Project kick-off: automatic sweeping robot vacuum

A consumer brand wants a simple round robot vacuum for small homes with hard floors. Its buyers are people who won't install an app or read a manual. They press one button and leave the room. We develop it and make it under contract, 200,000 a year.

What it must do:
- Pick up dust, hair, sand and crumbs of about 1 mm, and hold 50 g of dirt in at least 300 ml.
- Fetch dirt from 15 mm beyond the edge of its body, toward skirtings and corners.
- Wipe up fine dust over a track at least 125 mm wide in the same pass.
- Travel at 0.15 to 0.25 m/s, and get away from walls and furniture by itself.
- Run for 1.1 hours on a charge. The rating plate will read 3.7 V, 3.5 W.
- Shut down within 5 seconds if something jams, since nobody will be watching.

Limits:
- The body is at most 250 mm across. Overall height is at most 80 mm, to pass under low furniture.
- Mass is at most 700 g, ready to run.
- It is used indoors, on dry floors.
- It charges from the brand's 5 V adapter, which has a 3.5 x 1.35 mm barrel plug.

Owners must be able to empty it without tools. Parts that wear by sweeping must come off from outside with a screwdriver.

We are an injection moulder with a hand assembly line. Moulds should open straight, and every side slide needs a reason. The line has screwdrivers and small presses, but it can't program or calibrate electronics, so the product must work as soon as it is screwed together.

The designer's answer:

**What the brief asks of 3.5 watts**

Running for 1.1 h at 3.5 W takes 3.85 Wh. A protected 18650 pack of 3.7 V and 1,200 mAh holds 4.44 Wh, so 87% of it must be usable. I give 1.5 W to movement and 2 W to suction. That leaves nothing for a powered floor roller, and hard floors can do without one.

With its dirt the robot weighs about 5.7 N. Wheels 56 mm ahead of centre and idlers 65 mm behind put 65/121 of that, about 3 N, on the driven wheels. All traction comes from this load.

**Getting away from a wall without a controller**

The usual answer is two driven wheels, a bumper with switches and a controller. It steers well, but it needs firmware, which our line can't load. A fixed driven axle with a free caster needs none, but it stays pressed against the first wall it meets.

I choose a driven turret that works as a differential. A vertical spindle turns a 24-tooth bevel wheel, which drives a 12-tooth pinion on the axle. A cork washer brakes the turret. While the robot runs free, the turret stands still and the wheels roll. When a wall stops the wheels, the spindle carries the whole turret round to a new heading.

The torques must fall in the right order. With 20 mm wheels, a pull F needs 10F N mm at the axle and 20F at the spindle.
- **Washer:** 3 N x 0.4 x 9.05 mm = 11 N mm. It alone holds the heading up to a pull of 0.55 N, against an estimated rolling drag of 0.2 N.
- **Breakaway:** with the tyres' scrub, the turret should let go at about 20 N mm.
- **Tyre slip:** at a friction of 0.5 the tyres push 1.5 N, or 30 N mm at the spindle, before they spin. The turret therefore swings first.
- **Drive:** the motor's 1 mN m through 73.5:1 leaves about 35 N mm after gear losses and the brushes.

**One motor for wheels and brushes**

A size 130 motor at 7,500 rpm lies flat in a closed gearbox. A 12:24 bevel pair turns the drive upright, then 12:36, 12:42 and 12:42 spur pairs follow. The axle turns at 7,500/36.75 = 204 rpm, which gives 0.21 m/s on 20 mm wheels.

Acetal runs against nylon at every mesh. The first two gears after the motor's pinion turn on 2 mm steel pins. The slower ones run in plain bearings in the ABS case.

The third gear's steel shaft rises through the cover to a pair of meshing 22-tooth gears with pulleys. They turn in opposite senses, so both brushes can sweep inward. Gears all the way to the brushes would have to bridge 60 mm and would pass every jam back to the motor. Rubber belts 1.2 mm square bridge it in one step and slip when a brush catches.

The brush axes lie 86.4 mm from centre and the tufts reach 44 mm, so they pass the 112.5 mm wall by 17.9 mm at the front corners.

**Lifting crumbs into the tray**

A 63 x 8 mm slot narrows to a duct of 60 x 5 mm. An estimated 1.8 L/s through 295 mm² rises at 6.1 m/s, while sand up to 0.5 mm and 1 mm crumbs fall at under 4.5 m/s. The duct ends 36 mm above the floor, inside a chimney of the tray, so dirt that lies below that height can't fall back when the fan stops. A soft TPE scraper behind the slot ends 0.8 mm above the floor. It stops crumbs but carries no weight.

The air passes down through a felt disc into a 56 mm impeller, and leaves by seven slots in the rear wall. The fan therefore lies on the clean side of the filter.

I considered standing the fan beside the tray. The tray would then keep only its deep front part, about 180 ml. Laid flat under a shallow rear part, the fan leaves about 350 ml in all.

**Wiping without lifting the wheels**

A sprung pad would take load from the driven wheels. Instead, a 142 x 44 mm felt cloth hangs from two hook-and-loop pads along its leading edge, 1.2 mm above the floor. Its tail lies on the floor by its own weight and is free to rise.

**Housing, lid and tray**

Base and shell are 2 mm ABS, lapped at a height of 21 mm and joined by six screws from below. The lid lifts at two side notches against three spring hooks. The tray then lifts out by two ears. Each brush hub comes off with one screw from below, while a post of the shell holds its spindle down.

**How the pieces are made**

At 200,000 a year every rigid plastic piece is injection moulded.
- **Slides:** only five pieces need them. They are the shell for its exhaust slots, the lid for its barbs, and three pulleys for their belt grooves. The brush hubs' sloping tuft holes are drilled.
- **Tyres:** TPE, moulded over polypropylene hubs.
- **Shafts:** the axle and pulley shaft are cold headed with a collar, so the gears pressed up to it need no gauge.
- **Sheet parts:** felt, foam and cork are die-cut.
- **Scraper:** cut from an extruded section.

**Wiring and the jam cut-out**

One board stands under the button. It carries the latching switch, the charger and a cut-out that stops both motors within 2 s of a stall. It holds no program.

Keyed plugs take the cell, both motors and the charging jack. The leads lie in slotted ribs of the base. The slots are 1.12 mm wide for 1.2 mm insulation, so they grip the wires and relieve the soldered ends. No wire crosses a moving joint.

**Order of assembly and service**

The gearbox is closed as a unit and screwed over the turret well. Turret, bevel wheel, axle and cap follow from below, then the idlers. Mouth, scraper, brush spindles, belts, fan, jack, cell and board go in from above. The shell, with button and front panel already fitted, closes the robot. Brushes, tray, lid and cloth come last. For a repair, the six housing screws open it.

**Check against the brief**

- **Body width:** met, 225 of 250 mm.
- **Height:** met, 70 of 80 mm over the button.
- **Mass:** estimated at 530 of 700 g, to be confirmed by weighing.
- **Speed:** 0.21 m/s at the motor's rated speed. To be tested with a full and a nearly empty cell. A full cell's 4.2 V makes it 0.24 m/s or more, so slower gearing may be needed to stay under 0.25.
- **Rating:** met, 3.7 V and 1.5 + 2 W.
- **Running time:** 1.1 h needs 87% of the pack. To be tested. Ageing will use up the rest, so the pack needs more capacity.
- **Dirt:** the tray's volume is met, about 350 ml in all against 300, but only about 60 ml lies below the chimney's outlet. That is enough for 50 g of sand. Fluff will reach the filter sooner and may fall back down the duct, so the useful filling is to be tested. A flap on the chimney may be needed.
- **Pick-up of dust, hair, sand and crumbs:** to be tested. Sand of 1 mm falls at about 7 m/s, so it needs a narrower duct.
- **Edge reach:** met only at the front corners, 17.9 mm against 15. Toward a skirting alongside it is missed: 64 + 44 = 108 mm stays inside the 112.5 mm wall. The brush axes must lie farther to the sides, because tufts long enough to reach from here would strike the driven wheels.
- **Wiped track:** the cloth is 142 mm wide against 125. Its contact with the floor is to be tested. A tail that skips needs more weight.
- **Escape from walls:** to be tested. A brisk start on a dusty floor may also swing the turret a little.
- **Jam shutdown:** set to 2 s for a stalled motor, to be tested. Missed for jammed brushes, whose belts slip, and for jammed wheels, which make the turret swing round. In both cases the motor runs on. Before release, the cut-out must also stop both motors within 5 s when a brush stands still or the turret keeps turning. How the board is to sense either without a program has still to be worked out, and the model that follows has no sensors for it. A test with each brush and the wheels blocked in turn must prove it, and an ordinary escape from a wall mustn't trip it.
- **Charger, emptying, brush and cloth change:** met. The jack takes the 3.5 x 1.35 mm plug, one screw frees each brush, and the rest comes off by hand. The scraper comes out only with the housing open, but it doesn't rub on the floor.
- **Volume and line limits:** not shown. Nothing is programmed or adjusted, but soldered, glued and sewn parts must come ready-made, and the assembly time for 200,000 a year must be worked out.

Three more points stay open. The mouth's lip is only 2 mm above the floor, so thresholds will stop the robot. The brand must be asked about them, or the mouth raised. The felt takes about 145 of the fan's estimated 240 Pa even when clean, so a neglected filter soon costs suction. It needs more area. If wheels and turret jam together, 0.12 N m on a single flat of the spindle would put 3 x 120/(2.9 x 1.36²), about 67 MPa, on its edge. Moist nylon yields at about 45 MPa, and the cut-out only shortens the load. The spindle therefore drives the bevel wheel by two opposite flats, which halve the pressure to about 34 MPa. The joint still needs a stall test, and the bevel teeth a sum for the same torque.

design.py (build123d, millimetres) builds the pieces and their assembly, and ends with product, the parts list, where each made piece names the folder of its shop programs. Its other words: bodies: what moves as one, the first standing still; joins: how the copies of a body hold; joints: a tree, each at 0 in the pose drawn; after: joints that move first; holds_by: the pair that keeps a setting, or hand, or load; stops: copies that meet at the end of a range; couples: gears, screws, belts and cables; rolls: how it runs on the floor; cables: drawn only; order: each copy with the way it comes from, and how far; show: about six seconds of the product at work; comes_out: pulls right out; along: threaded on before the wire is fixed; in_place: wound, tied or threaded where it sits; limbs: a latch, tab or flap that bends as part of its piece; yearly: how many are made in a year; spec: the ratings, loads, sizes and flows of such a product; drives: what moves each axis; tools: tool points with their payload. Part 1 of 2:

FILE: design.py
"""Round floor sweeper: one motor drives a bump-and-go wheel turret and two side brushes, a second one the suction fan."""
from functools import cache
from math import acos, asin, atan, atan2, cos, degrees, pi, radians, sin, sqrt, tan

from build123d import *

ADD, CUT = Mode.ADD, Mode.SUBTRACT
ORIGIN = [(0, 0)]


def polar(r, angle, about=(0, 0)):
    return about[0] + r * cos(radians(angle)), about[1] + r * sin(radians(angle))


def both(x, y):
    return [(-x, y), (x, y)]


# Mouldings
WALL, THIN, RIB, DRAFT, LEAD, BLEND = 2, 1.5, 1.2, 0.6, 0.3, 0.5
RUN, PLAY = 0.2, 0.1                       # on the diameter of a plain bearing; along it
SMALL, LARGE = (2.2, 6.5), (2.6, 8)        # thread-forming screws: diameter, length
PILOT_S, CLEAR_S, BOSS_S = 1.8, 2.5, 4.8
PILOT_L, CLEAR_L, BOSS_L = 2.1, 2.9, 5.6
SHAFT, PRESS, SEAT, LOOSE = 2, 1.98, 2.05, 2.15    # all steel shafts and pins; bores that grip a knurl, hold a trapped pin, and run
COLLAR_D, COLLAR_T = 3.4, 0.8              # upset on a shaft, as the stop of a pressed gear

# Housing
R = 112.5
Z_BASE, Z_SEAM, Z_RIM, Z_TOP = 4, 21, 65, 68
Z_FLOOR, Z_LID = Z_BASE + WALL, Z_TOP - WALL
Z_DECK = Z_LID - THIN
Z_CEILING = Z_DECK - WALL
BASE_DRAFT, SKIRT, LIP, LIP_H = 1, 1, 1, 2
R_INSIDE = R - SKIRT - RUN - LIP
R_LID, R_RIM, R_REST, RIM_EDGE = 101.5, 102.2, 100.3, 1
SEAM_Y, SEAM_GAP, LID_EDGE = -54.5, 0.7, 0.8
NOTCH_Y, NOTCH_W, NOTCH_DEEP, NOTCH_EDGE = -2, 10, 4, 0.6
NOTCH_X, Z_NOTCH = R_LID - 5, 52           # finger room under the lid's edge
STEP_ANGLE, STEP_ARC, STEP_H, STEP_DEEP = 195, 9, 3, 0.8
RECESS_W, RECESS_DEEP, Z_RECESS = 52, 3, 26
VENTS, VENT_PITCH, VENT_W, Z_VENT, Z_FIN = 7, 6, 3, (30, 52), 56    # heights
HOUSING_R, Z_HOUSING, TUBE_D, TUBE_BORE = 95, 52, 9, 6.9             # screw tubes
HOUSING_ANGLES = (60, 120, 190, 240, 300, 350)
HOUSING_SCREWS = [polar(HOUSING_R, angle) for angle in HOUSING_ANGLES]
PANEL_SCREWS, Z_PANEL_BOSS = both(68, -66) + both(32, -85), 60.5
HOOK_OUT, HOOK_Y, HOOK_W, HOOK_T, HOOK_PLAY, Z_CATCH = 95, 17, 10, 1.5, 0.25, 49    # lid catches
BARB, BARB_ANGLE, HOOK_PRELOAD = 1.5, 55, 0.2
HOOKS = {"right hook": ((HOOK_OUT, HOOK_Y), 0), "rear hook": ((0, HOOK_OUT), 90), "left hook": ((-HOOK_OUT, HOOK_Y), 180)}
GRIPS, GRIP, Z_GRIP, EAR = both(65.5, HOOK_Y), (22, 24), 55, (7, 18)    # finger wells under the tray's ears
SPRUE_PAD, Z_SPRUE = (0, -40), 65.2        # low enough for the sprue's stub to clear the lid
BUTTON_Y, BUTTON_BACK, BUTTON_FRONT, BUTTON_W = -81, 6.5, 8, (26, 36.5)
BUTTON_BOW, BUTTON_PROUD, BUTTON_TRAVEL, BUTTON_FLANGE, STEM_D = 3, 2, 2.5, 1.2, 6
Z_BUTTON_STOP = Z_LID - BUTTON_FLANGE - BUTTON_TRAVEL
JACK_ANGLE, JACK_NOSE, JACK_W, JACK_L = 160, 5, 7, 10

# Turret and wheels
TURRET = (0, -56)
WHEEL_D, WHEEL_W, WHEEL_X, RIM_D, TREADS = 20, 4.6, 11, 15, 24
Z_AXLE, AXLE_L, AXLE_TIP = WHEEL_D / 2, 29, 1.6
WELL_D, Z_WELL, PILOT_D = 38, 21.5, 11
TURRET_D, TURRET_W, TURRET_ROOM, Z_TURRET, SLEEVE_D, Z_SLEEVE = 31, 20, 17, 17.8, 8, 26
THRUST_R, WASHER_D, WASHER_T = (8.4, 9.7), (8.6, 20.4), 1
Z_WASHER = Z_WELL - WASHER_T
CAP_SCREWS, Z_CAP = [(0, -12), (0, 12)], 3.6
IDLERS, IDLER_D, IDLER_W, IDLER_HUB, IDLER_PIN, POCKET_W = both(61.5, 65), 21, 7, 9, 18, 9.8
Z_IDLER = IDLER_D / 2
SEAT_X, ARM_X, ARM_L, Z_ARM, LEDGE, LEDGE_W = 7, IDLER_PIN / 2 + 0.15, 12, (5, 12), 0.9, 2    # the idler pin's seats and spring arms
Z_LEDGE = Z_IDLER - SEAT / 2

# Gear train
MODULE, BEVEL_MODULE, SHIFT, BACKLASH = 0.5, 0.6, 0.3, 0.08
PINION_Z, BEVEL_Z, SECOND_Z, THIRD_Z, PULLEY_Z = 12, 24, 36, 42, 22
BEVEL_IN, BEVEL_OUT, BEVEL_WEB, BEVEL_BACK, PINION_BACK = 4.8, 7.4, 3.4, 5.8, 8.4    # from the cones' apex
STAGE_1, STAGE_2 = MODULE * (PINION_Z + SECOND_Z) / 2, MODULE * (PINION_Z + THIRD_Z) / 2
PULLEY_X = MODULE * PULLEY_Z / 2
THIRD_ANGLE, SECOND_ANGLE = degrees(acos(PULLEY_X / STAGE_2)), 13
THIRD = polar(STAGE_2, THIRD_ANGLE, TURRET)
SECOND = polar(STAGE_2, SECOND_ANGLE, THIRD)
FIRST = polar(STAGE_1, 0, SECOND)
MATE = (-PULLEY_X, THIRD[1])
MOTOR_D, MOTOR_FLATS, MOTOR_L, MOTOR_NOSE, MOTOR_TAIL, MOTOR_SHAFT = 20, 15, 25, 6, 10, 9.5    # size 130 can
MOTOR_X, MOTOR_Y, MOTOR_TAG = FIRST[0] + 14.3, FIRST[1], (23, 3)
Z_CASE = Z_WELL + THIN
Z_CASE_FLOOR = Z_CASE + THIN
Z_MOTOR = Z_CASE_FLOOR + MOTOR_FLATS / 2 + PLAY
Z_CASE_ROOF = Z_MOTOR + MOTOR_FLATS / 2 + PLAY
Z_COVER = Z_CASE_ROOF + THIN
FACE, Z_LOW, Z_HIGH, Z_HUBS, Z_PIN, GEAR_PIN = 3, 30.5, 34.2, 37.4, 24, 16
SPINDLE_D, SPINDLE_FLAT, Z_SPINDLE, JOURNAL_D, HUB_D, THIRD_HUB_D = 5, 1.9, 14.8, 3.6, 4.6, 6.4
PINION_BOSS, Z_COLLAR = 3.6, Z_HUBS - COLLAR_T
COVER_SCREWS = [((-16, -52), 0), ((41, -55), 90), ((66, -26.3), 270)]      # place, and the way to the wall
MOUNT_SCREWS = [((-17.5, -36), 0), ((27, -56.5), 90), ((55, -24.8), 270)]

# Brushes and belts
BRUSHES, TUFTS, TUFT_R, TUFT_D, TUFT_DIP, TUFT_ROOT, Z_TUFT = both(64, -58), 3, 44, 2.4, 17, 6.5, 6.5
BRUSH_POSE = (172, 8)
BRUSH_HUB_D, Z_BRUSH_HUB, BRUSH_WELL_D, Z_BRUSH_WELL = 24, (2.5, 10), 40, 12
TOWER_D, Z_TOWER, BRUSH_SPINDLE_D, BRUSH_FLAT, Z_BRUSH_SEAT = 9.4, 42.5, 6.3, 2.1, 7
BELT, Z_BELT, GROOVE_W, SMALL_PULLEY, LARGE_PULLEY, FLANGE = 1.2, 46.5, 1.4, 7, 17, 1.5
SMALL_FLANGE = 1.2                         # clears the teeth of the other pulley gear
Z_PULLEY_GEAR, Z_PULLEY_TOP, POST_D = Z_COVER + 0.9, Z_BELT + 2.1, 4.4
Z_PULLEY_RIM, GROOVE_LIP, PULLEY_SHAFT_L = Z_BELT - 2, GROOVE_W / 2 + 0.4, 24
Z_SHAFT_TOP = Z_PULLEY_TOP - 1
Z_SHAFT_FOOT = Z_SHAFT_TOP - PULLEY_SHAFT_L
KEEPER_D, KEEPER_BORE, Z_KEEPER = 6, 3.6, Z_PULLEY_TOP + 0.4

# Air path
SLOT_Y, SLOT_L, SLOT_W, FUNNEL, MOUTH_FLANGE = -11, 63, 8, 1.5, 2.5
Z_MOUTH, Z_THROAT, Z_CHIMNEY, DUCT = 2, 5, 36, RIB - FUNNEL                # DUCT: the duct's outside, from the slot's outline
SCRAPER_Y, SCRAPER_L, SCRAPER_T, SCRAPER_HEAD, Z_SCRAPER = 1, 66, 1, 5, 0.8
BAR_SCREWS, Z_BAR = [(x, 8.5) for x in (-29, 0, 29)], 11
TRAY_W, TRAY_Y, TRAY_R, TRAY_STEP, TRAY_FLANGE = 104, (-26, 88), (15, 40), 17, 3
Z_TRAY, Z_SHELF, Z_LAND = 16, 32.4, 34.6
FAN, IMPELLER_D, BLADES, Z_IMPELLER, Z_SCROLL, Z_INLET, INLET_D = (0, 60), 56, 14, 13, 24, 29, 34
VOLUTE_START, VOLUTE_ARC, VOLUTE_R, VOLUTE_STEP, OUTLET_Y = 100, 95, 32.5, 4, 98
FAN_LUGS, FAN_WIRE_ANGLE = (135, 215, 295, 372), 325
FAN_MOTOR_D, FAN_MOTOR_L, FAN_SHAFT, FAN_MOTOR_LUG = 24.4, 12.3, 7.5, 2    # size 300 can
FINGERS, FINGER_W, FINGER_BARB, Z_CAN = [FAN_WIRE_ANGLE + 60 + 120 * k for k in range(3)], 5, 0.8, Z_FLOOR + FAN_MOTOR_L
Z_BARB = Z_CAN + 0.15
FILTER, FILTER_D, FILTER_T, Z_FILTER, RING_STRETCH, SEAL_D, SEAL_T = (0, 51.5), 64, 1.5, 39, 0.8, (38, 50), 5

# Cloth
CLOTH, CLOTH_R, CLOTH_T, CLOTH_Y, Z_CLOTH, CLOTH_TILT = (142, 44), 2, 2, 10, 1.2, 1.3    # y and z of its leading edge
PAD, PAD_T, PADS = (64, 12), 0.8, both(38, 6.5)                            # places from that edge
CLOTH_PLACE = Location((0, CLOTH_Y, Z_CLOTH), (-CLOTH_TILT, 0, 0))

# Electrics
CELL, CELL_D, CELL_L, Z_CELL = (-75, 8), 19, 69, 17.5                      # 18650 with its protection circuit and sleeve, at its largest
TROUGH, LEAD_SLOT = (CELL_D + 0.6, CELL_L + 1), 5.5
STRAP_SPAN, STRAP_W, Z_STRAP, CUSHION, CUSHION_T = 27, 10, 21, (12, 50), 3
BOARD, BOARD_R, BOARD_Y, BOARD_T, Z_BOARD = (66, 27), 2, -85, 1.6, 38
BOARD_SCREWS, Z_PARTS = both(16, -78), Z_BOARD + BOARD_T
SWITCH_W, SWITCH_PINS, PLUNGER_D, Z_PLUNGER = 8.5, [(x, y) for y in (-2.7, 2.7) for x in (-2.5, 0, 2.5)], 3, 51
Z_STEM = Z_PLUNGER + 3
PITCH, LEAD_HOLE, SOCKET_H, PLUG_H = 2, 0.8, 6, 8                          # JST PH
SOCKETS = {"cell": (-27, -78, 3), "jack": (-27, -91, 2), "drive": (27, -78, 2), "fan": (27, -91, 2)}    # x, y, ways
LAMPS, LAMP_D, LAMP_PITCH, LAMP_SPACER, LAMP_WINDOW = both(9.5, BUTTON_Y), 3, 2.54, 17, 4.4
Z_LAMP = Z_PARTS + LAMP_SPACER
WIRE, WIRE_PITCH, Z_WIRE = 1.2, 1.3, Z_FLOOR + 1.2
ROUTES = {
    "cell": [(-74, -32, 18.5), (-66, -38, 17.5), (-52, -41, 17.5), (-39, -54, 17.5), (-37, -69, 21), (-38, -77, 34)],
    "jack": [(-83, 25, 28), (-83, 10, 31), (-83, -15, 30), (-83, -40, 24), (-75, -66, 22), (-60, -86, 22), (-46, -93, 24), (-39, -92, 35)],
    "drive": [(80, -41, 37), (82, -43, 24), (71, -46, 17.5), (52, -49, 17.5), (39, -65, 19), (38, -79, 33)],
    "fan": [*[(*polar(r, FAN_WIRE_ANGLE, FAN), Z_WIRE) for r in (28, 44, 50)], (47, 14, 9), (42, -25, Z_WIRE), (33, -52, 8), (32.5, -76, 9), (37, -89, 20)],
}
RELIEFS = {"cell": 3, "jack": 4, "drive": 4, "fan": 3}                     # the point of each route that lies in a slotted rib


# ---------------------------------------------------------------- features
def lean(height, draft=DRAFT):
    return abs(height) * tan(radians(draft))


def rect(w, h, at=(0, 0), r=0, turn=0):
    with BuildSketch() as sk:
        with Locations(at):
            RectangleRounded(w, h, r, rotation=turn) if r else Rectangle(w, h, rotation=turn)
    return sk.sketch


def oval(length, w, at=(0, 0), turn=0):
    with BuildSketch() as sk:
        with Locations(at):
            SlotOverall(length, w, rotation=turn)
    return sk.sketch


def outline(corners, plane=Plane.XY):
    """A polygon; a corner with a third number is rounded to that radius."""
    with BuildSketch() as sk:
        points = [c[:2] for c in corners]
        anticlockwise = sum(a[0] * b[1] - a[1] * b[0] for a, b in zip(points, points[1:] + points[:1])) > 0
        Polygon(*(points if anticlockwise else points[::-1]), align=None)
        for x, y, r in (c for c in corners if len(c) > 2):
            fillet(sk.vertices().sort_by_distance((x, y, 0))[0], r)
    return plane * sk.sketch


def grown(sketch, amount):
    with BuildSketch() as sk:
        add(sketch)
        if amount:
            offset(amount=amount)
    return sk.sketch


def d_section(d, flat, flats=1):
    """A round with one flat on +x, or with a second one opposite."""
    with BuildSketch() as sk:
        Circle(d / 2)
        with Locations(*both(flat + d / 2, 0)[-flats:]):
            Rectangle(d, d, mode=CUT)
    return sk.sketch


def pad(sketch, z0, z1, mode=ADD, draft=DRAFT):
    """The sketch, true at z0 and drawn in by the draft toward z1."""
    with BuildPart() as solid:
        extrude(sketch, abs(z1 - z0), dir=(0, 0, 1), taper=draft)
        if z1 < z0:
            mirror(about=Plane.XY, mode=Mode.REPLACE)
    add(Pos(0, 0, z0) * solid.part, mode=mode)


def turned(section, places=ORIGIN, mode=ADD):
    """A half section (r, z) revolved about an upright axis at each place."""
    with BuildPart() as solid:
        revolve(outline(section, Plane.XZ), Axis.Z)
    with Locations(*places):
        add(solid.part, mode=mode)


def boss(places, d, z0, z1, draft=DRAFT, blend=0):
    """Round bosses from their root z0, blended into the wall, to their free end z1, where they are d across."""
    r, sunk = d / 2 + lean(z1 - z0, draft), z0 - (0.2 if z1 > z0 else -0.2)
    root = [(0, sunk), (r + blend + 0.1, sunk), (r + blend + 0.1, z0), (r, z0, blend)] if blend else [(0, z0), (r, z0)]
    turned([*root, (d / 2, z1), (0, z1)], places)


def bore(places, d, z0, z1, draft=DRAFT, lead=0):
    """Holes d across at their mouth z0, with a lead-in, narrowing toward z1."""
    mouth = [(d / 2 + lead, z0), (d / 2, z0 + (lead if z1 > z0 else -lead))] if lead else [(d / 2, z0)]
    turned([(0, z0), *mouth, (d / 2 - lean(z1 - z0, draft), z1), (0, z1)], places, CUT)


def pin_hole(places, d, z0, z1, lead=0):
    bore(places, d, z0, z1, 0, lead)


def cross(at, w, t, z0, z1, turn=0):
    """A post of two crossed ribs, w across and t thick at its root z0."""
    for angle in (turn, turn + 90):
        pad(rect(w, t, at, turn=angle), z0, z1)


def spot(at, z=0, turn=0):
    return Location((*at, z), (0, 0, turn))


def heading(before, point, after):
    return ((Vector(point) - Vector(before)).normalized() + (Vector(after) - Vector(point)).normalized()).normalized()


def lug(at, way, d, reach=4):
    """A screw lug, round about its screw, that runs into the wall."""
    with BuildSketch() as sk:
        with Locations(Location((*at, 0), (0, 0, way))):
            Circle(d / 2)
            Rectangle(reach + d / 4, d, align=(Align.MIN, Align.CENTER))
    return sk.sketch


def flank(teeth, module, shift):
    """An involute flank of 20 degrees, from root to tip: radius, and half the tooth's angle there."""
    r, pressure = module * teeth / 2, radians(20)
    base, root, tip = r * cos(pressure), r - module * (1.25 - shift), r + module * (1 + shift)
    half = (module * (pi / 2 + 2 * shift * tan(pressure)) - BACKLASH) / (2 * r) + tan(pressure) - pressure
    start = max(base, root)
    radii = [root] * (root < base) + [start, start + 0.4 * (tip - start), tip]
    return [(rho, degrees(half - tan(a) + a)) for rho in radii for a in [acos(min(base / rho, 1))]]


def toothed(teeth, side, z=0):
    """The outline of a wheel from one flank, with a tooth on +x."""
    up, down = ([polar(r, way * a) for r, a in side] for way in (-1, 1))
    with BuildLine() as tooth:
        for points in (up, down):
            ThreePointArc(*points[-3:])
            if len(points) > 3:
                Line(*points[:2])
        Line(up[-1], down[-1])
        Line(down[0], polar(side[0][0], 360 / teeth - side[0][1]))
    face = Face(Wire([edge.rotate(Axis.Z, 360 * k / teeth) for k in range(teeth) for edge in tooth.edges()]))
    return Pos(0, 0, z) * (face if face.normal_at().Z > 0 else -face)


def spur(teeth, z0, z1, shift):
    extrude(toothed(teeth, flank(teeth, MODULE, shift), z0), z1 - z0, dir=(0, 0, 1))


def bevel(teeth, mate, shift, z0, z1):
    """Straight bevel teeth between two planes, running to the apex at the origin."""
    cone, distance = atan(teeth / mate), BEVEL_MODULE * sqrt(teeth ** 2 + mate ** 2) / 2
    virtual = teeth / cos(cone)
    side = [(tan(cone + atan((rho - BEVEL_MODULE * virtual / 2) / distance)), a / cos(cone)) for rho, a in flank(virtual, BEVEL_MODULE, shift)]
    loft([toothed(teeth, [(r * z, a) for r, a in side], z) for z in (z0, z1)], ruled=True)


# ---------------------------------------------------------------- outlines that several pieces share
def beyond(r, w):
    """What lies outside radius r at the rear: w wide there, and flaring outward."""
    y = sqrt(r ** 2 - (w / 2) ** 2)
    with BuildSketch() as sk:
        add(outline([*both(w / 2 - 3, y - 2), *both(w / 2 + 15, y + 10)[::-1]]))
        Circle(r, mode=CUT)
    return sk.sketch


def notches(x, w):
    return [rect(20, w, at) for at in both(x + 10, NOTCH_Y)]


def notch_edges(part):
    """Where the flanks of both notches meet the round wall."""
    return [edge for edge in part.edges().filter_by(GeomType.LINE, reverse=True) for middle in [edge @ 0.5]
            if abs(abs(middle.Y - NOTCH_Y) - NOTCH_W / 2) < 0.6 and abs(middle.X) > R - 1 and edge.length > NOTCH_W]


def top_plate(side):
    """The round top behind (1) or before (-1) the seam."""
    with BuildSketch() as sk:
        Circle(R_LID)
        with Locations((0, SEAM_Y + side * (SEAM_GAP / 2 - R))):
            Rectangle(2 * R, 2 * R, mode=CUT)
        fillet(sk.vertices().filter_by(lambda v: v.Y < SEAM_Y + 1 and v.Y > SEAM_Y - 1), 1.2)
    return sk.sketch


def button_outline(grow=0, y=BUTTON_Y):
    back, front = both(BUTTON_W[0] / 2, y + BUTTON_BACK), both(BUTTON_W[1] / 2, y - BUTTON_FRONT + BUTTON_BOW)
    with BuildSketch() as sk:
        with BuildLine():
            Polyline(front[1], back[1], back[0], front[0])
            ThreePointArc(front[0], (0, y - BUTTON_FRONT), front[1])
        make_face()
        fillet(sk.vertices(), 2.5)
    return grown(sk.sketch, grow)


def tray_outline(grow=0, back=TRAY_Y[1], r=TRAY_R[1]):
    x = TRAY_W / 2
    return grown(outline([(-x, TRAY_Y[0], TRAY_R[0]), (x, TRAY_Y[0], TRAY_R[0]), (x, back, r), (-x, back, r)]), grow)


def slot_outline(grow=0):
    return oval(SLOT_L + 2 * grow, SLOT_W + 2 * grow, (0, SLOT_Y))


def volute(angle, grow=0):
    """A point of the scroll's wall: three tangent arcs, each a step wider than the last."""
    k = min(int((angle - VOLUTE_START) // VOLUTE_ARC), 2)
    centre = polar(VOLUTE_STEP / 2 / sin(radians(VOLUTE_ARC / 2)), VOLUTE_START + VOLUTE_ARC * (k + 0.5) + 90, FAN)
    return polar(VOLUTE_R + k * VOLUTE_STEP + grow, angle, centre)


def scroll_outline(grow=0, end=OUTLET_Y):
    last = VOLUTE_START + 3 * VOLUTE_ARC
    with BuildSketch() as sk:
        with BuildLine():
            for k in range(3):
                ThreePointArc(*(volute(VOLUTE_START + VOLUTE_ARC * (k + f)) for f in (0, 0.5, 1)))
            Polyline(volute(last), polar(40, last + 90, volute(last)), polar(30, last + 90, volute(VOLUTE_START)), volute(VOLUTE_START))
        make_face()
        fillet(sk.vertices().sort_by_distance((*volute(VOLUTE_START), 0))[0], 2.5)
        if grow:
            offset(amount=grow)
        with Locations((0, end + 50)):
            Rectangle(200, 100, mode=CUT)
    return sk.sketch


FAN_SCREWS = [(volute(a, 4.2), a + 180) for a in FAN_LUGS]


def case_outline(grow=0):
    """The gearbox's room: round the turret's gear, then along the train to the motor's end."""
    x, front, half, end = 12, TURRET[1] - 12, MOTOR_D / 2 + 0.4, MOTOR_X + MOTOR_L + PLAY + RUN
    return grown(outline([(-x, front, 11.5), (x - 2, front, 10), (x + 5, MOTOR_Y - half, 4), (end, MOTOR_Y - half, 0.5),
                          (end, MOTOR_Y + half, 0.5), (-x, MOTOR_Y + half, 3)]), grow)


def cross_bore(d, plane, amount):
    """A round seat lying across the pull, amount to each side of the plane."""
    with BuildSketch(plane) as sk:
        Circle(d / 2)
    extrude(sk.sketch, amount, both=True, mode=CUT)


def across(x, y, z):
    return Plane((x, y, z), x_dir=(0, 1, 0), z_dir=(1, 0, 0))


JACK_PLACE = Location((*polar(R_INSIDE - 0.6, JACK_ANGLE), Z_SEAM), (0, 0, JACK_ANGLE))
JACK_HOLE = Plane((*polar(R - 1, JACK_ANGLE), Z_SEAM), z_dir=(*polar(1, JACK_ANGLE), 0))


# ---------------------------------------------------------------- housing
@cache
def idler_pocket(grow=0):
    r, top = IDLER_D / 2 + THIN + grow, Z_IDLER + IDLER_D
    with BuildPart() as pocket:
        with BuildSketch(Plane.YZ):
            with BuildLine():
                Polyline((r, Z_IDLER), (r + 0.3, Z_BASE), (-r - 0.3, Z_BASE), (-r, Z_IDLER))
                ThreePointArc((-r, Z_IDLER), (0, Z_IDLER + r), (r, Z_IDLER))
            make_face()
        extrude(amount=POCKET_W, both=True)
        pad(rect(POCKET_W + 2 * grow, 4 * r), Z_BASE, top, Mode.INTERSECT)
    return pocket.part


@cache
def pin_slot():
    """The idler pin's way in, flared at its mouth, and its round seat."""
    with BuildPart() as slot:
        with BuildSketch(across(0, 0, Z_IDLER)):
            Circle(SEAT / 2)
            Polygon(*both(1.4, Z_BASE - Z_IDLER), *both(SEAT / 2, 0)[::-1], align=None)
        extrude(amount=SEAT_X, both=True)
    return slot.part


def arm_window(side):
    """The opening in the floor under an idler's arm."""
    x, y = ARM_X + RIB + 1.4, LEDGE_W / 2 + 1.8
    return rect(x - SEAT_X, ARM_L + y, (side * (SEAT_X + x) / 2, (y - ARM_L) / 2))


@cache
def ledge_lane(side):
    """The room under and round the ledge of an idler's arm."""
    with BuildPart() as lane:
        pad(rect(LEDGE + 1, LEDGE_W, (side * (ARM_X - LEDGE / 2), 0)), Z_ARM[0], Z_LEDGE)
    return lane.part


@cache
def idler_arm(side):
    """A spring arm beside a pin's end. The pin's chamfer bends it 0.75 aside, at 1% strain, and then lies on its ledge."""
    with BuildPart() as arm:
        ledge = [(ARM_X + 0.3, Z_ARM[0] + 0.4), (ARM_X + 0.3, Z_LEDGE), (ARM_X - LEDGE, Z_LEDGE), (ARM_X - LEDGE, Z_LEDGE - 0.6)]
        extrude(outline([(side * x, z) for x, z in ledge], Plane.XZ), LEDGE_W, both=True)
        add(ledge_lane(side), mode=Mode.INTERSECT)
        pad(rect(RIB, ARM_L + LEDGE_W, (side * (ARM_X + RIB / 2), (LEDGE_W - ARM_L) / 2 - 0.5)), *Z_ARM)
        pad(rect(ARM_X + RIB + 1 - POCKET_W / 2, RIB, (side * (ARM_X + RIB + 2 + POCKET_W / 2) / 2, -ARM_L - RIB / 2)), Z_FLOOR, Z_ARM[1])
    return arm.part


@cache
def seam_step():
    """The shallow step under the seam on the left."""
    with BuildPart() as step:
        section = [(R - STEP_DEEP, Z_SEAM), (R - STEP_DEEP + 0.05, Z_SEAM - STEP_H), (R + 1, Z_SEAM - STEP_H), (R + 1, Z_SEAM)]
        revolve(outline(section, Plane.XZ.rotated((0, 0, STEP_ANGLE))), Axis.Z, STEP_ARC)
    return step.part


def finger_lane(reach):
    """The room of a motor finger on +x, from its window's inner edge to reach beyond the can."""
    x0, x1 = FAN_MOTOR_D / 2 - 3, FAN_MOTOR_D / 2 + reach
    with BuildPart() as lane:
        pad(rect(x1 - x0, FINGER_W, ((x0 + x1) / 2, 0)), Z_BASE, Z_CAN + 2)
    return lane.part


@cache
def motor_finger():
    """Its square barb keeps the motor down in a fall, and the bevel under it centres the can. With the impeller off, it is bent aside by hand."""
    r = FAN_MOTOR_D / 2
    with BuildPart() as finger:
        extrude(outline([(r + 0.25, Z_FLOOR), (r + 1.6, Z_FLOOR), (r + 1.2, Z_CAN + 2), (r + 0.3, Z_CAN + 2), (r - FINGER_BARB, Z_CAN + 0.6),
                         (r - FINGER_BARB, Z_BARB), (r - 0.25, Z_BARB), (r + PLAY, Z_CAN - 0.45)], Plane.XZ), FINGER_W, both=True)
        add(finger_lane(3), mode=Mode.INTERSECT)
    return finger.part


@cache
def make_base():
    with BuildPart() as base:
        # Pan with the lap joint's lip; the side grooves run on through it
        top, lip = Z_SEAM + LIP_H, R_INSIDE + LIP
        turned([(0, Z_BASE), (R - lean(Z_SEAM - Z_BASE, BASE_DRAFT), Z_BASE, 1), (R, Z_SEAM), (lip, Z_SEAM), (lip, top - RUN), (lip - PLAY, top), (0, top)])
        for groove in notches(R - NOTCH_DEEP - 0.2, NOTCH_W - 0.4):
            pad(groove, Z_BASE, top, CUT)
        fillet(notch_edges(base), NOTCH_EDGE)
        add(seam_step(), mode=CUT)
        with BuildPart(mode=CUT):
            turned([(0, Z_FLOOR), (R_INSIDE - lean(top - Z_FLOOR, BASE_DRAFT), Z_FLOOR, 1), (R_INSIDE, top), (0, top)])
            for backing in notches(R - NOTCH_DEEP - WALL - 0.2, NOTCH_W + 2 * WALL):
                pad(backing, Z_FLOOR, top, CUT)
        # Six screw tubes tied to the wall, and a gusset between each two
        for k, angle in enumerate(HOUSING_ANGLES):
            pad(rect(R_INSIDE - HOUSING_R - 3, THIN, polar((R_INSIDE + HOUSING_R) / 2 + 1.8, angle), turn=angle), Z_FLOOR, Z_SEAM - 3)
            pad(rect(5, THIN, polar(R_INSIDE - 2, 60 * k + 30), turn=60 * k + 30), Z_FLOOR, Z_SEAM - 1)
        boss(HOUSING_SCREWS, TUBE_D, Z_FLOOR, Z_HOUSING + 1, blend=BLEND)
        bore(HOUSING_SCREWS, TUBE_BORE, Z_BASE, Z_HOUSING - WALL, lead=LEAD)
        pin_hole(HOUSING_SCREWS, BOSS_L + 0.4, Z_HOUSING + 1, Z_HOUSING, LEAD)
        pin_hole(HOUSING_SCREWS, CLEAR_L, Z_HOUSING, Z_HOUSING - WALL)
        # Slotted ribs: each pinches the insulation of one set of leads, and so relieves their soldered ends
        for name, k in RELIEFS.items():
            (x, y, z), way, half = ROUTES[name][k], heading(*ROUTES[name][k - 1:k + 2]), SOCKETS[name][2] * WIRE_PITCH / 2 + 1
            turn = degrees(atan2(way.Y, way.X))
            pad(rect(THIN, 6, (x, y), turn=turn), Z_FLOOR, z + half)
            pad(rect(2 * THIN, WIRE - 0.08, (x, y), turn=turn), z + half, z - half, CUT)
            pad(rect(2 * THIN, WIRE + 0.8, (x, y), turn=turn), z + half, z + half - 0.8, CUT, 35)
        # Turret well and the gearbox's posts
        boss([TURRET], WELL_D + 2 * THIN, Z_FLOOR, Z_CASE, blend=BLEND)
        bore([TURRET], WELL_D + 0.3, Z_BASE, Z_WELL, lead=0.8)
        pin_hole([TURRET], PILOT_D + RUN, Z_CASE, Z_WELL, LEAD)
        mounts = [at for at, _ in MOUNT_SCREWS]
        boss(mounts, BOSS_L, Z_FLOOR, Z_CASE, blend=BLEND)
        bore(mounts, PILOT_L, Z_CASE, Z_FLOOR + 1, lead=LEAD)
        # Brush wells with their spindle towers
        boss(BRUSHES, BRUSH_WELL_D + 2 * THIN, Z_FLOOR, Z_BRUSH_WELL + THIN, blend=BLEND)
        boss(BRUSHES, TOWER_D, Z_BRUSH_WELL + THIN, Z_TOWER, blend=BLEND)
        bore(BRUSHES, BRUSH_WELL_D, Z_BASE, Z_BRUSH_WELL, lead=1)
        bore(BRUSHES, BRUSH_SPINDLE_D + RUN, Z_TOWER, Z_BRUSH_WELL, lead=LEAD)
        # Idler pockets. Each pin bears in two open seats, and a spring arm over a window keeps each of its ends up
        for x, y in IDLERS:
            add(Pos(x, y) * idler_pocket(THIN))
            pad(rect(2 * SEAT_X, SHAFT + 2 * THIN + 0.4, (x, y)), Z_FLOOR, Z_IDLER + SHAFT / 2 + THIN)
            for side in (-1, 1):
                pad(Pos(x, y) * arm_window(side), Z_FLOOR, Z_BASE, CUT, 0)
                add(Pos(x, y) * idler_arm(side))
            add(Pos(x, y) * idler_pocket(), mode=CUT)
            add(Pos(x, y) * pin_slot(), mode=CUT)
        # Sloping seats of the cloth's hook pads
        with BuildPart(mode=Mode.PRIVATE) as seats:
            for at in PADS:
                pad(rect(PAD[0] + 1.2, PAD[1] + 1.2, at), CLOTH_T, CLOTH_T + 2 * PAD_T, draft=10)
        add(CLOTH_PLACE * seats.part, mode=CUT)
        # Openings for the mouth and the scraper, and the clamp bar's bosses
        pad(slot_outline(RIB + PLAY), Z_FLOOR, Z_BASE, CUT, 0)
        pad(rect(SCRAPER_L + 0.6, SCRAPER_T + 0.4, (0, SCRAPER_Y)), Z_FLOOR, Z_BASE, CUT, 0)
        boss(BAR_SCREWS, BOSS_S, Z_FLOOR, Z_BAR, blend=BLEND)
        bore(BAR_SCREWS, PILOT_S, Z_BAR, Z_FLOOR - 0.6, lead=LEAD)
        # Fan scroll and motor socket, each slit for the motor's leads
        with BuildPart():
            pad(scroll_outline(THIN + 0.2), Z_FLOOR, Z_SCROLL)
            for at, way in FAN_SCREWS:
                pad(lug(at, way, BOSS_L + 0.2), Z_FLOOR, Z_SCROLL)
            pad(scroll_outline(0, OUTLET_Y + 3), Z_SCROLL, Z_FLOOR, CUT)
            boss([FAN], FAN_MOTOR_D + 2 * THIN, Z_FLOOR, Z_IMPELLER - 1)
            bore([FAN], FAN_MOTOR_D + 0.3, Z_IMPELLER - 1, Z_FLOOR, lead=LEAD)
            for angle in FINGERS:
                pad(rect(8, FINGER_W + 3, polar(FAN_MOTOR_D / 2, angle, FAN), turn=angle), Z_IMPELLER - 1, Z_FLOOR, CUT)
            pad(rect(40, 3.6, polar(28, FAN_WIRE_ANGLE, FAN), turn=FAN_WIRE_ANGLE), Z_SCROLL, Z_FLOOR, CUT)
        bore([at for at, _ in FAN_SCREWS], PILOT_L, Z_SCROLL, Z_FLOOR + 1, lead=LEAD)
        # Three fingers that snap over the motor's can, each beside a window that the can covers
        for angle in FINGERS:
            add(spot(FAN, 0, angle) * finger_lane(0.25), mode=CUT)
            add(spot(FAN, 0, angle) * motor_finger())
        # Cell trough, closed all round, its ends stayed by gussets and its front slotted for the leads; the strap's posts
        pad(rect(TROUGH[0] + 2 * THIN + 0.2, TROUGH[1] + 2 * THIN + 0.2, CELL, 2.5), Z_FLOOR, Z_STRAP)
        for x, _ in both(LEAD_SLOT, 0):
            pad(rect(THIN, TROUGH[1] + 10, (CELL[0] + x, CELL[1])), Z_FLOOR, Z_CELL - 2.5)
        pad(rect(*TROUGH, CELL, 1), Z_STRAP, Z_FLOOR, CUT)
        pad(rect(LEAD_SLOT, 6, (CELL[0], CELL[1] - TROUGH[1] / 2)), Z_STRAP, Z_CELL - 1, CUT)
        strap = [(CELL[0] + x, CELL[1]) for x, _ in both(STRAP_SPAN / 2, 0)]
        boss(strap, BOSS_L, Z_FLOOR, Z_STRAP, blend=BLEND)
        bore(strap, PILOT_L, Z_STRAP, Z_FLOOR + 1, lead=LEAD)
        # Board posts, cored from below
        boss(BOARD_SCREWS, BOSS_L, Z_FLOOR, Z_BOARD, blend=BLEND)
        bore(BOARD_SCREWS, 3.4, Z_BASE, Z_BOARD - 10)
        bore(BOARD_SCREWS, PILOT_L, Z_BOARD, Z_BOARD - 8.5, lead=LEAD)
        # Cradle of the charging jack, whose nose lies in the seam
        with BuildPart(mode=Mode.PRIVATE) as cradle:
            pad(rect(JACK_L + THIN + 1.4, JACK_W + 2 * THIN + 0.4, ((1.4 - JACK_L - THIN) / 2 - 0.2, 0)), Z_FLOOR - Z_SEAM, -1)
            pad(rect(JACK_L + 3, JACK_W + PLAY, (1.4 - JACK_L / 2, 0)), -1, Z_FLOOR - Z_SEAM, CUT)
            pad(rect(JACK_L + 1.6, THIN, (0.2 - JACK_L / 2, 0)), Z_FLOOR - Z_SEAM, -JACK_W / 2)
        add(JACK_PLACE * cradle.part)
        cross_bore(JACK_NOSE + PLAY, JACK_HOLE, 1.9)
        pad(rect(4, JACK_NOSE + PLAY, polar(R - 1, JACK_ANGLE), turn=JACK_ANGLE), Z_SEAM, top, CUT, 0)
    return base.part


@cache
def shell_room():
    """The hollow of the shell, with the backing of the notches and of the rear recess left standing."""
    rebate, wall = Z_SEAM + LIP_H + RUN, R_INSIDE + 0.2
    with BuildPart() as room:
        turned([(0, rebate), (wall, rebate), (wall - lean(Z_RIM - rebate), Z_RIM - WALL, BLEND), (R_RIM + WALL, Z_LID - WALL - 0.2), (R_RIM + 0.5, Z_CEILING), (0, Z_CEILING)])
        for backing in notches(R - NOTCH_DEEP - WALL - 0.5, NOTCH_W + 2 * WALL):
            pad(backing, Z_LID, Z_SEAM, CUT)
        for backing in notches(NOTCH_X - WALL, NOTCH_W + 2 * WALL + 0.4):
            pad(backing, Z_LID, Z_NOTCH - WALL, CUT)
        pad(beyond(R - RECESS_DEEP - WALL - 0.4, RECESS_W + WALL / 2), Z_LID, Z_RECESS - WALL, CUT)
        boss(ORIGIN, 2 * (R - SKIRT), Z_SEAM - 1, rebate, 0)
    return room.part


VENT_X = [VENT_PITCH * (k - (VENTS - 1) / 2) for k in range(VENTS)]


@cache
def make_shell():
    with BuildPart() as shell:
        # Wall, bevelled rim, and the deck with the ring on which lid and panel lie
        turned([(0, Z_SEAM), (R, Z_SEAM), (R - lean(Z_RIM - Z_SEAM), Z_RIM, RIM_EDGE), (R_RIM, Z_LID), (R_RIM, Z_DECK),
                (R_REST, Z_DECK), (R_REST, Z_LID), (R_REST - RIB, Z_LID), (R_REST - RIB, Z_DECK), (0, Z_DECK)])
        pad(rect(2 * sqrt(R_REST ** 2 - SEAM_Y ** 2) - 2.5, 2.4, (0, SEAM_Y)), Z_DECK, Z_LID, draft=0)
        boss([SPRUE_PAD], 6, Z_DECK, Z_SPRUE)
        # Side notches, which reach under the lid's edge and run down the wall as grooves, and the rear recess
        with BuildPart(mode=CUT):
            for notch in notches(NOTCH_X, NOTCH_W + 0.2):
                pad(notch, Z_TOP, Z_SEAM)
            pad(rect(2 * (R - NOTCH_DEEP), 2 * NOTCH_W, (0, NOTCH_Y)), Z_SEAM, Z_NOTCH, CUT)
        fillet(notch_edges(shell), NOTCH_EDGE)
        pad(beyond(R - RECESS_DEEP - 0.4, RECESS_W), Z_LID, Z_RECESS, CUT)
        add(shell_room(), mode=CUT)
        # Exhaust: slots with a rib between each two
        for x in VENT_X[:-1]:
            x += VENT_PITCH / 2
            y = sqrt((R - 0.5) ** 2 - x ** 2)
            pad(outline([(x - 1.1, y - 3.6), (x + 1.1, y - 3.6), (x + 0.9, y), (x - 0.9, y)]), Z_RECESS, Z_FIN, draft=0)
        with BuildSketch(Plane.XZ.offset(-R)):
            with Locations(*[(x, sum(Z_VENT) / 2) for x in VENT_X]):
                SlotOverall(Z_VENT[1] - Z_VENT[0], VENT_W, rotation=90)
        extrude(amount=10, mode=CUT)
        cross_bore(JACK_NOSE + PLAY, JACK_HOLE, 3)
        # Post that keeps the jack down in its cradle
        cross(polar(R_INSIDE - JACK_L + 1, JACK_ANGLE), 5.5, 1.8, Z_CEILING + 1, Z_SEAM + JACK_W / 2 + RUN, JACK_ANGLE)
        # Opening for the tray with a finger well on each side, and bosses for the housing screws
        for at in GRIPS:
            pad(grown(rect(*GRIP, at, 4), THIN), Z_CEILING, Z_GRIP - THIN)
            pad(rect(*GRIP, at, 4), Z_DECK, Z_GRIP, CUT)
        pad(tray_outline(0.4), Z_DECK, Z_CEILING, CUT, 0)
        boss(HOUSING_SCREWS, BOSS_L, Z_CEILING, Z_HOUSING, blend=BLEND)
        bore(HOUSING_SCREWS, PILOT_L, Z_HOUSING, Z_CEILING, lead=LEAD)
        # Keepers that hold the brush spindles down in their towers
        boss(BRUSHES, KEEPER_D, Z_CEILING, Z_KEEPER, blend=BLEND)
        bore(BRUSHES, KEEPER_BORE, Z_KEEPER, Z_CEILING)
        # Cups for the panel's bosses; the button's pocket, with its guide and the lamps' windows
        boss(PANEL_SCREWS, BOSS_S + 0.6 + 2 * THIN, Z_CEILING, Z_PANEL_BOSS - THIN)
        bore(PANEL_SCREWS, BOSS_S + 0.5, Z_DECK, Z_PANEL_BOSS, lead=LEAD)
        pin_hole(PANEL_SCREWS, CLEAR_S, Z_PANEL_BOSS, Z_PANEL_BOSS - THIN)
        pad(button_outline(BUTTON_FLANGE + 0.5 + THIN), Z_CEILING, Z_BUTTON_STOP - THIN, draft=0)
        pad(button_outline(BUTTON_FLANGE + 0.5), Z_DECK, Z_BUTTON_STOP, CUT, 0)
        boss([(0, BUTTON_Y)], STEM_D + 2 * THIN, Z_BUTTON_STOP - THIN, Z_STEM)
        bore([(0, BUTTON_Y)], STEM_D + RUN, Z_BUTTON_STOP, Z_STEM, lead=LEAD)
        pin_hole(LAMPS, LAMP_WINDOW, Z_BUTTON_STOP - THIN, Z_BUTTON_STOP, LEAD)
        # Slots for the lid's hooks, each with a wall under whose edge the barb catches
        for at, way in HOOKS.values():
            pad(rect(WALL, HOOK_W + 2, polar(HOOK_PLAY + WALL / 2, way, at), turn=way), Z_CEILING, Z_CATCH)
            pad(rect(HOOK_T + 2, HOOK_W + 2 * RUN, polar(HOOK_PLAY - (HOOK_T + 2) / 2, way, at), turn=way), Z_DECK, Z_CEILING, CUT, 0)
    return shell.part


@cache
def make_lid():
    with BuildPart() as lid:
        pad(top_plate(1), Z_LID, Z_TOP, draft=0)
        fillet(lid.faces().sort_by(Axis.Z)[-1].edges(), LID_EDGE)
        # Lip that laps into the tray
        with BuildPart():
            pad(tray_outline(-THIN - 0.25), Z_LID, Z_LID - 3, draft=2)
            pad(tray_outline(-THIN - 0.25 - RIB), Z_LID - 3, Z_LID, CUT, 0)
        # Three hooks, drawn free: shut, each is bent 0.2 and holds 2 N, and it lets go at 11 N. The rear one takes the fan seal's push
        slope = tan(radians(90 - BARB_ANGLE))
        tip, ramp = Z_CATCH - 4.5, Z_CATCH + (HOOK_PLAY + lean(Z_CEILING - Z_CATCH) + HOOK_PRELOAD) * slope
        crest = ramp - BARB * slope
        with BuildPart(mode=Mode.PRIVATE) as hook:
            root = [(-HOOK_T, Z_LID, BLEND), (-HOOK_T - 0.8, Z_LID), (-HOOK_T - 0.8, Z_LID + 1), (0.8, Z_LID + 1), (0.8, Z_LID), (0, Z_LID, BLEND)]
            extrude(outline([*root, (0, ramp), (BARB, crest), (BARB, crest - 0.6), (-0.3, tip), (0.3 - HOOK_T, tip)], Plane.XZ), HOOK_W, both=True)
            pad(outline([(-2.5, -HOOK_W / 2), (2, PLAY - HOOK_W / 2), (2, HOOK_W / 2 - PLAY), (-2.5, HOOK_W / 2)]), Z_LID, tip, Mode.INTERSECT)
        for at, way in HOOKS.values():
            add(spot(at, 0, way) * hook.part)
    return lid.part


@cache
def make_front_panel():
    with BuildPart() as panel:
        pad(top_plate(-1), Z_LID, Z_TOP, draft=0)
        fillet(panel.faces().sort_by(Axis.Z)[-1].edges(), LID_EDGE)
        pad(button_outline(0.25), Z_LID, Z_TOP, CUT, 0)
        boss(PANEL_SCREWS, BOSS_S, Z_LID, Z_PANEL_BOSS, blend=BLEND)
        bore(PANEL_SCREWS, PILOT_S, Z_PANEL_BOSS, Z_LID + 0.4, lead=LEAD)
    return panel.part


@cache
def make_button():
    """Smoke-tinted: it looks black until a lamp under it is lit."""
    top, under = Z_TOP + BUTTON_PROUD, Z_LID - BUTTON_FLANGE
    with BuildPart() as button:
        pad(button_outline(), Z_LID, top, draft=1)
        fillet(button.faces().sort_by(Axis.Z)[-1].edges(), 1.2)
        # Flange, hollow, and the stem, whose flat end stands on the switch's plunger and so needn't line up with it
        pad(button_outline(BUTTON_FLANGE), under, Z_LID, draft=0)
        pad(button_outline(-THIN), under, top - THIN, CUT, 1)
        cross((0, BUTTON_Y), STEM_D - RUN, THIN, top - THIN, Z_STEM)
    return button.part


# ---------------------------------------------------------------- gearbox
# Its greased plain bearings in ABS turn at 100 to 360 rpm under 2 N at most; the two fast gears run on steel pins.
@cache
def make_gearbox_case():
    with BuildPart() as case:
        pad(case_outline(THIN), Z_MOTOR, Z_CASE)
        for at, way in COVER_SCREWS:
            pad(lug(at, way, BOSS_S + 0.2), Z_MOTOR, Z_CASE + 1)
        for at, way in MOUNT_SCREWS:
            pad(lug(at, way, 8.6), Z_MOTOR, Z_CASE)
        pad(case_outline(), Z_MOTOR, Z_CASE_FLOOR, CUT)
        bore([at for at, _ in COVER_SCREWS], PILOT_S, Z_MOTOR, Z_CASE + 2, lead=LEAD)
        bore([at for at, _ in MOUNT_SCREWS], 5.8, Z_MOTOR, Z_CASE_FLOOR)
        pin_hole([at for at, _ in MOUNT_SCREWS], CLEAR_L, Z_CASE_FLOOR, Z_CASE)
        # Pilot in the turret well; above it the bearings of the turret's sleeve and of the spindle
        boss([TURRET], PILOT_D, Z_CASE, Z_WELL + 0.1, 0)
        boss([TURRET], PILOT_D, Z_CASE_FLOOR, Z_SLEEVE + THIN + PLAY)
        boss([TURRET], SLEEVE_D, Z_SLEEVE + THIN, Z_LOW - RUN)
        bore([TURRET], SLEEVE_D + RUN, Z_WELL + 0.1, Z_SLEEVE + RUN, lead=LEAD)
        bore([TURRET], SPINDLE_D + RUN, Z_LOW - RUN, Z_SLEEVE, lead=LEAD)
        # Lower seats of the two pins, which the cover traps and holds at their tops. The pulley shaft's bearing goes right through,
        # so that an anvil bears the shaft while the pulley gear is pressed on
        for at, top, floor, d in ((FIRST, Z_MOTOR - BEVEL_BACK - PLAY, Z_PIN, SEAT), (SECOND, Z_LOW - RUN, Z_PIN, SEAT), (THIRD, Z_LOW - 0.5 - RUN, Z_CASE, LOOSE)):
            boss([at], HUB_D, Z_CASE_FLOOR, top, blend=BLEND)
            pin_hole([at], d, top, floor, LEAD)
        motor_cradle(Z_CASE_FLOOR)
    return case.part


def motor_cradle(z):
    """The wall that holds the motor's nose, and the seat of its tail in the end wall."""
    pad(rect(THIN, MOTOR_D + 2, (MOTOR_X - PLAY - THIN / 2, MOTOR_Y)), z, Z_MOTOR)
    cross_bore(MOTOR_NOSE + PLAY, across(MOTOR_X - 1, MOTOR_Y, Z_MOTOR), 1)
    cross_bore(MOTOR_TAIL + PLAY, across(MOTOR_X + MOTOR_L + 1, MOTOR_Y, Z_MOTOR), 1.5)


@cache
def make_gearbox_cover():
    with BuildPart() as cover:
        pad(case_outline(THIN), Z_MOTOR, Z_COVER)
        for at, way in COVER_SCREWS:
            pad(lug(at, way, BOSS_S + 0.2), Z_MOTOR, Z_MOTOR + THIN, draft=0)
        pad(case_outline(), Z_MOTOR, Z_CASE_ROOF, CUT)
        pin_hole([at for at, _ in COVER_SCREWS], CLEAR_S, Z_MOTOR, Z_MOTOR + THIN)
        # Upper seats and bearings
        boss([FIRST, SECOND, THIRD], HUB_D, Z_CASE_ROOF, Z_HUBS + RUN)
        boss([TURRET], JOURNAL_D + 2.8, Z_CASE_ROOF, Z_HUBS + RUN)
        boss([THIRD], HUB_D + 1, Z_COVER, Z_PULLEY_GEAR - RUN, blend=BLEND)
        pin_hole([FIRST, SECOND], SEAT, Z_HUBS + RUN, Z_PIN + GEAR_PIN + 0.3, LEAD)
        pin_hole([TURRET], JOURNAL_D + RUN + 0.05, Z_HUBS + RUN, Z_CASE_ROOF + 0.6, LEAD)    # with room for the journal's gate mark
        pin_hole([THIRD], LOOSE, Z_HUBS + RUN, Z_PULLEY_GEAR, LEAD)
        # Post of the second pulley gear
        boss([MATE], POST_D + 2.4, Z_COVER, Z_PULLEY_GEAR - PLAY, blend=BLEND)
        boss([MATE], POST_D, Z_PULLEY_GEAR - PLAY, Z_PULLEY_TOP + RUN)
        bore([MATE], PILOT_S, Z_PULLEY_TOP + RUN, Z_COVER, lead=LEAD)
        motor_cradle(Z_CASE_ROOF)
        pad(rect(3.4, 10, (MOTOR_X + MOTOR_TAG[0] - 0.2, MOTOR_Y), 0.8), Z_CASE_ROOF, Z_COVER, CUT, 0)    # window for the motor's tags
    return cover.part


def wheel(teeth, z, hub):
    """A spur wheel, hollowed from above to a web between its rim and hub."""
    spur(teeth, z, z + FACE, -SHIFT)
    rim = MODULE * teeth / 2 - 2
    turned([(hub / 2, z + THIN), (rim, z + THIN), (rim + 0.1, z + FACE), (hub / 2, z + FACE)], mode=CUT)


@cache
def make_bevel_pinion():
    with BuildPart() as pinion:
        bevel(PINION_Z, BEVEL_Z, SHIFT, BEVEL_IN, BEVEL_OUT)
        boss(ORIGIN, PINION_BOSS, BEVEL_OUT, PINION_BACK, 0)                 # takes the thrust
        for mouth in (PINION_BACK, BEVEL_IN):
            pin_hole(ORIGIN, PRESS, mouth, BEVEL_OUT, RUN)
    return pinion.part


@cache
def bevel_crown():
    with BuildPart() as crown:
        bevel(BEVEL_Z, PINION_Z, -SHIFT, 2, BEVEL_BACK + 0.2)
        turned([(0, BEVEL_WEB), (BEVEL_IN + 0.3, BEVEL_WEB), (BEVEL_IN + 0.4, 1), (BEVEL_OUT, 1), (BEVEL_OUT, BEVEL_BACK), (0, BEVEL_BACK)], mode=Mode.INTERSECT)
    return crown.part


@cache
def make_first_gear():
    with BuildPart() as gear:
        add(Pos(0, 0, Z_MOTOR) * Rot(180, 0, 0) * bevel_crown())
        boss(ORIGIN, 7.5, Z_MOTOR - BEVEL_WEB, Z_LOW - RUN)
        spur(PINION_Z, Z_LOW - RUN, Z_LOW + FACE - LEAD, SHIFT)
        boss(ORIGIN, HUB_D, Z_LOW + FACE - LEAD, Z_HUBS, draft=1)
        bore(ORIGIN, LOOSE + 0.16, Z_HUBS, Z_MOTOR - BEVEL_BACK, lead=LEAD)
    return gear.part


@cache
def make_second_gear():
    with BuildPart() as gear:
        wheel(SECOND_Z, Z_LOW, HUB_D)
        spur(PINION_Z, Z_LOW + THIN, Z_HUBS, SHIFT)
        pin_hole(ORIGIN, LOOSE, Z_LOW, Z_HUBS, LEAD)
    return gear.part

@cache
def make_third_gear():
    with BuildPart() as gear:
        wheel(THIRD_Z, Z_HIGH, THIRD_HUB_D)
        pin_hole(ORIGIN, THIRD_HUB_D + 1, Z_HIGH + FACE, Z_COLLAR)           # the hub ends under the shaft's collar
        spur(PINION_Z, Z_LOW - 0.5, Z_HIGH, SHIFT)
        pin_hole(ORIGIN, PRESS, Z_COLLAR, Z_LOW - 0.5, LEAD)
    return gear.part


@cache
def make_output_gear():
    with BuildPart() as gear:
        wheel(THIRD_Z, Z_LOW, SPINDLE_D)
        boss(ORIGIN, JOURNAL_D, Z_LOW + FACE, Z_CASE_ROOF)
        # Spindle, with the two flats that drive the bevel wheel
        turned([(0, Z_LOW), (SPINDLE_D / 2, Z_LOW), (SPINDLE_D / 2 - lean(Z_LOW - Z_SPINDLE), Z_SPINDLE + LEAD), (SPINDLE_D / 2 - 0.4, Z_SPINDLE), (0, Z_SPINDLE)])
        for at in both(SPINDLE_FLAT + 1, 0):
            pad(rect(2, SPINDLE_D, at), Z_SPINDLE, Z_TURRET, CUT, 0)
        bore(ORIGIN, PILOT_S, Z_CASE_ROOF, Z_SPINDLE + 8.5)
        bore(ORIGIN, PILOT_S, Z_SPINDLE, Z_SPINDLE + 7)
    return gear.part


def grooved(d, flange):
    """A pulley's rim, from its lower flange to its top; the belt lies on diameter d."""
    r, half = d / 2, GROOVE_W / 2
    return [(r + flange, Z_PULLEY_RIM), (r + flange, Z_BELT - GROOVE_LIP), (r, Z_BELT - half), (r, Z_BELT + half), (r + flange, Z_BELT + GROOVE_LIP), (r + flange, Z_PULLEY_TOP)]


def pulley_gear():
    spur(PULLEY_Z, Z_PULLEY_GEAR, Z_PULLEY_RIM, 0)
    turned([(0, Z_PULLEY_RIM), *grooved(SMALL_PULLEY, SMALL_FLANGE), (0, Z_PULLEY_TOP)])


@cache
def make_driving_pulley_gear():
    with BuildPart() as gear:
        pulley_gear()
        turned([(2.3, Z_PULLEY_GEAR), (4, Z_PULLEY_GEAR), (3.9, Z_PULLEY_GEAR + RIB), (2.4, Z_PULLEY_GEAR + RIB)], mode=CUT)
        pin_hole(ORIGIN, PRESS, Z_PULLEY_GEAR, Z_SHAFT_TOP, LEAD)            # blind: it stops on the shaft's end
    return gear.part


@cache
def make_driven_pulley_gear():
    with BuildPart() as gear:
        pulley_gear()
        bore(ORIGIN, POST_D + RUN + 0.12, Z_PULLEY_GEAR, Z_PULLEY_TOP, lead=LEAD)
    return gear.part


def shaft_section(length, collar=None, tip=0):
    """Chamfered at both ends; with a collar that starts at that height, and with both ends stepped down over the length tip."""
    r, end = SHAFT / 2, (AXLE_TIP if tip else SHAFT) / 2
    foot = [(0, 0), (end - 0.2, 0), (end, 0.2)] + ([(end, tip - (r - end) / tan(radians(30))), (r, tip)] if tip else [])
    flange = [(r, collar), (COLLAR_D / 2, collar), (COLLAR_D / 2, collar + COLLAR_T), (r, collar + COLLAR_T)] if collar else []
    return foot + flange + [(x, length - z) for x, z in foot[::-1]]


def steel_shaft(*sizes):
    with BuildPart() as shaft:
        turned(shaft_section(*sizes))
    return shaft.part


PULLEY_SHAFT = PULLEY_SHAFT_L, Z_COLLAR - Z_SHAFT_FOOT                 # length, collar
AXLE = AXLE_L, AXLE_L / 2 - BEVEL_IN, (AXLE_L - TURRET_W) / 2          # length, collar, thin ends


def make_pulley_shaft():
    """Knurled under both gears. The third gear comes on from below and stops at the collar."""
    return steel_shaft(*PULLEY_SHAFT)


def make_axle():
    """Knurled under the wheels and the pinion. The pinion passes clear over a thin end's knurl, and stops at the collar."""
    return steel_shaft(*AXLE)


# ---------------------------------------------------------------- turret and wheels
def turret_outline():
    with BuildSketch() as sk:
        Circle(TURRET_D / 2)
        Rectangle(TURRET_W, TURRET_D + 1, mode=Mode.INTERSECT)
    return sk.sketch


@cache
def make_turret():
    top = Z_TURRET + THIN
    with BuildPart() as turret:
        pad(turret_outline(), Z_AXLE, top)
        pad(grown(turret_outline(), -THIN), Z_AXLE, Z_TURRET, CUT)
        for x, y in CAP_SCREWS:
            pad(lug((x, y), 90 if y > 0 else 270, BOSS_S + 0.2, 1.4), Z_TURRET, Z_AXLE)
        bore(CAP_SCREWS, PILOT_S, Z_AXLE, Z_TURRET, lead=LEAD)
        # Thrust ring that carries the robot on the friction washer, and the sleeve that runs between gearbox and spindle
        turned([(THRUST_R[0] - PLAY, top), (THRUST_R[1] + PLAY, top), (THRUST_R[1], Z_WASHER), (THRUST_R[0], Z_WASHER)])
        turned([(0, top), (SLEEVE_D / 2 + 0.02, top), (SLEEVE_D / 2 - 0.05, Z_SLEEVE - LEAD), (SLEEVE_D / 2 - 0.3, Z_SLEEVE), (0, Z_SLEEVE)])
        bore(ORIGIN, SPINDLE_D + PLAY, Z_SLEEVE, Z_TURRET, lead=RUN)
        cross_bore(LOOSE, across(0, 0, Z_AXLE), TURRET_W)
    return turret.part


def make_friction_washer():
    """Under the robot's weight it brakes the turret with 11 N mm, and so holds the heading until a wall stops the wheels."""
    with BuildPart() as washer:
        with BuildSketch():
            Circle(WASHER_D[1] / 2)
            Circle(WASHER_D[0] / 2, mode=CUT)
        extrude(amount=WASHER_T)
    return washer.part


@cache
def make_turret_cap():
    under = Z_AXLE - THIN
    with BuildPart() as cap:
        pad(turret_outline(), Z_AXLE, under, draft=0)
        pad(rect(TURRET_W, 13.6), under, Z_CAP)                              # hump over the pinion
        fillet(cap.faces().sort_by(Axis.Z)[0].edges().filter_by(Axis.X), 3.5)
        with BuildPart(mode=CUT) as hollow:
            pad(rect(TURRET_ROOM + 0.1, 10.6), Z_AXLE, Z_CAP + RIB)
            fillet(hollow.faces().sort_by(Axis.Z)[0].edges().filter_by(Axis.X), 2.2)
        boss(both(7.4, 10.4) + both(7.4, -10.4), 2, Z_AXLE, Z_AXLE + THIN, 3)    # pegs that find the turret's corners
        pin_hole(CAP_SCREWS, CLEAR_S, Z_AXLE, under)
        cross_bore(LOOSE, across(0, 0, Z_AXLE), TURRET_W)
    return cap.part


@cache
def make_bevel_wheel():
    with BuildPart() as gear:
        add(Pos(0, 0, Z_AXLE) * bevel_crown())
        boss(ORIGIN, SLEEVE_D, Z_AXLE + BEVEL_BACK, Z_TURRET - PLAY)
        pad(d_section(SPINDLE_D - 0.2, SPINDLE_FLAT + 0.04, 2), Z_TURRET - PLAY, Z_SPINDLE, CUT, 0)
        pin_hole(ORIGIN, CLEAR_S, Z_SPINDLE, Z_AXLE + BEVEL_WEB)
    return gear.part


RIM_SECTION = [(RIM_D / 2 - 0.05, 0), (RIM_D / 2, WHEEL_W / 2 - 0.6), (RIM_D / 2 + 0.8, WHEEL_W / 2 - 0.6),
               (RIM_D / 2 + 0.8, WHEEL_W / 2 + 0.6), (RIM_D / 2, WHEEL_W / 2 + 0.6), (RIM_D / 2 - 0.05, WHEEL_W)]    # its rib keys the tyre


@cache
def make_wheel_hub():
    """Its blind bore stops on the axle's end, and its boss then leaves the axle 0.1 of float against the turret's side."""
    r, face = RIM_D / 2, TURRET_W / 2 + PLAY - WHEEL_X
    with BuildPart() as hub:
        turned([(0, 0), *RIM_SECTION, (r - 1.25, WHEEL_W), (r - 1.3, 1.4), (2.3, 1.4), (2.2, WHEEL_W), (0, WHEEL_W)])
        boss(ORIGIN, 4.4, 0, face, 3)
        pin_hole(ORIGIN, AXLE_TIP + PRESS - SHAFT, face, AXLE_L / 2 - WHEEL_X, LEAD)
    return hub.part


@cache
def make_tyre():
    r = WHEEL_D / 2
    with BuildPart() as tyre:
        turned([*RIM_SECTION, (r, WHEEL_W, 0.9), (r, 0, 0.9)])
        with PolarLocations(r, TREADS, start_angle=180 / TREADS):
            Box(1, 0.8, 3 * WHEEL_W, mode=CUT)
    return tyre.part


@cache
def make_idler():
    r, w, hub, web = IDLER_D / 2, IDLER_W / 2, IDLER_HUB / 2, THIN / 2
    half = [(r - 0.3, w, 0.8), (r - 2, w), (r - 2.1, web), (2.4, web), (2.3, hub), (0, hub)]
    with BuildPart() as idler:
        turned([(p[0], -p[1], *p[2:]) for p in half[::-1]] + [(r, 0)] + half)
        pin_hole(ORIGIN, LOOSE, hub, -hub, LEAD)
    return idler.part
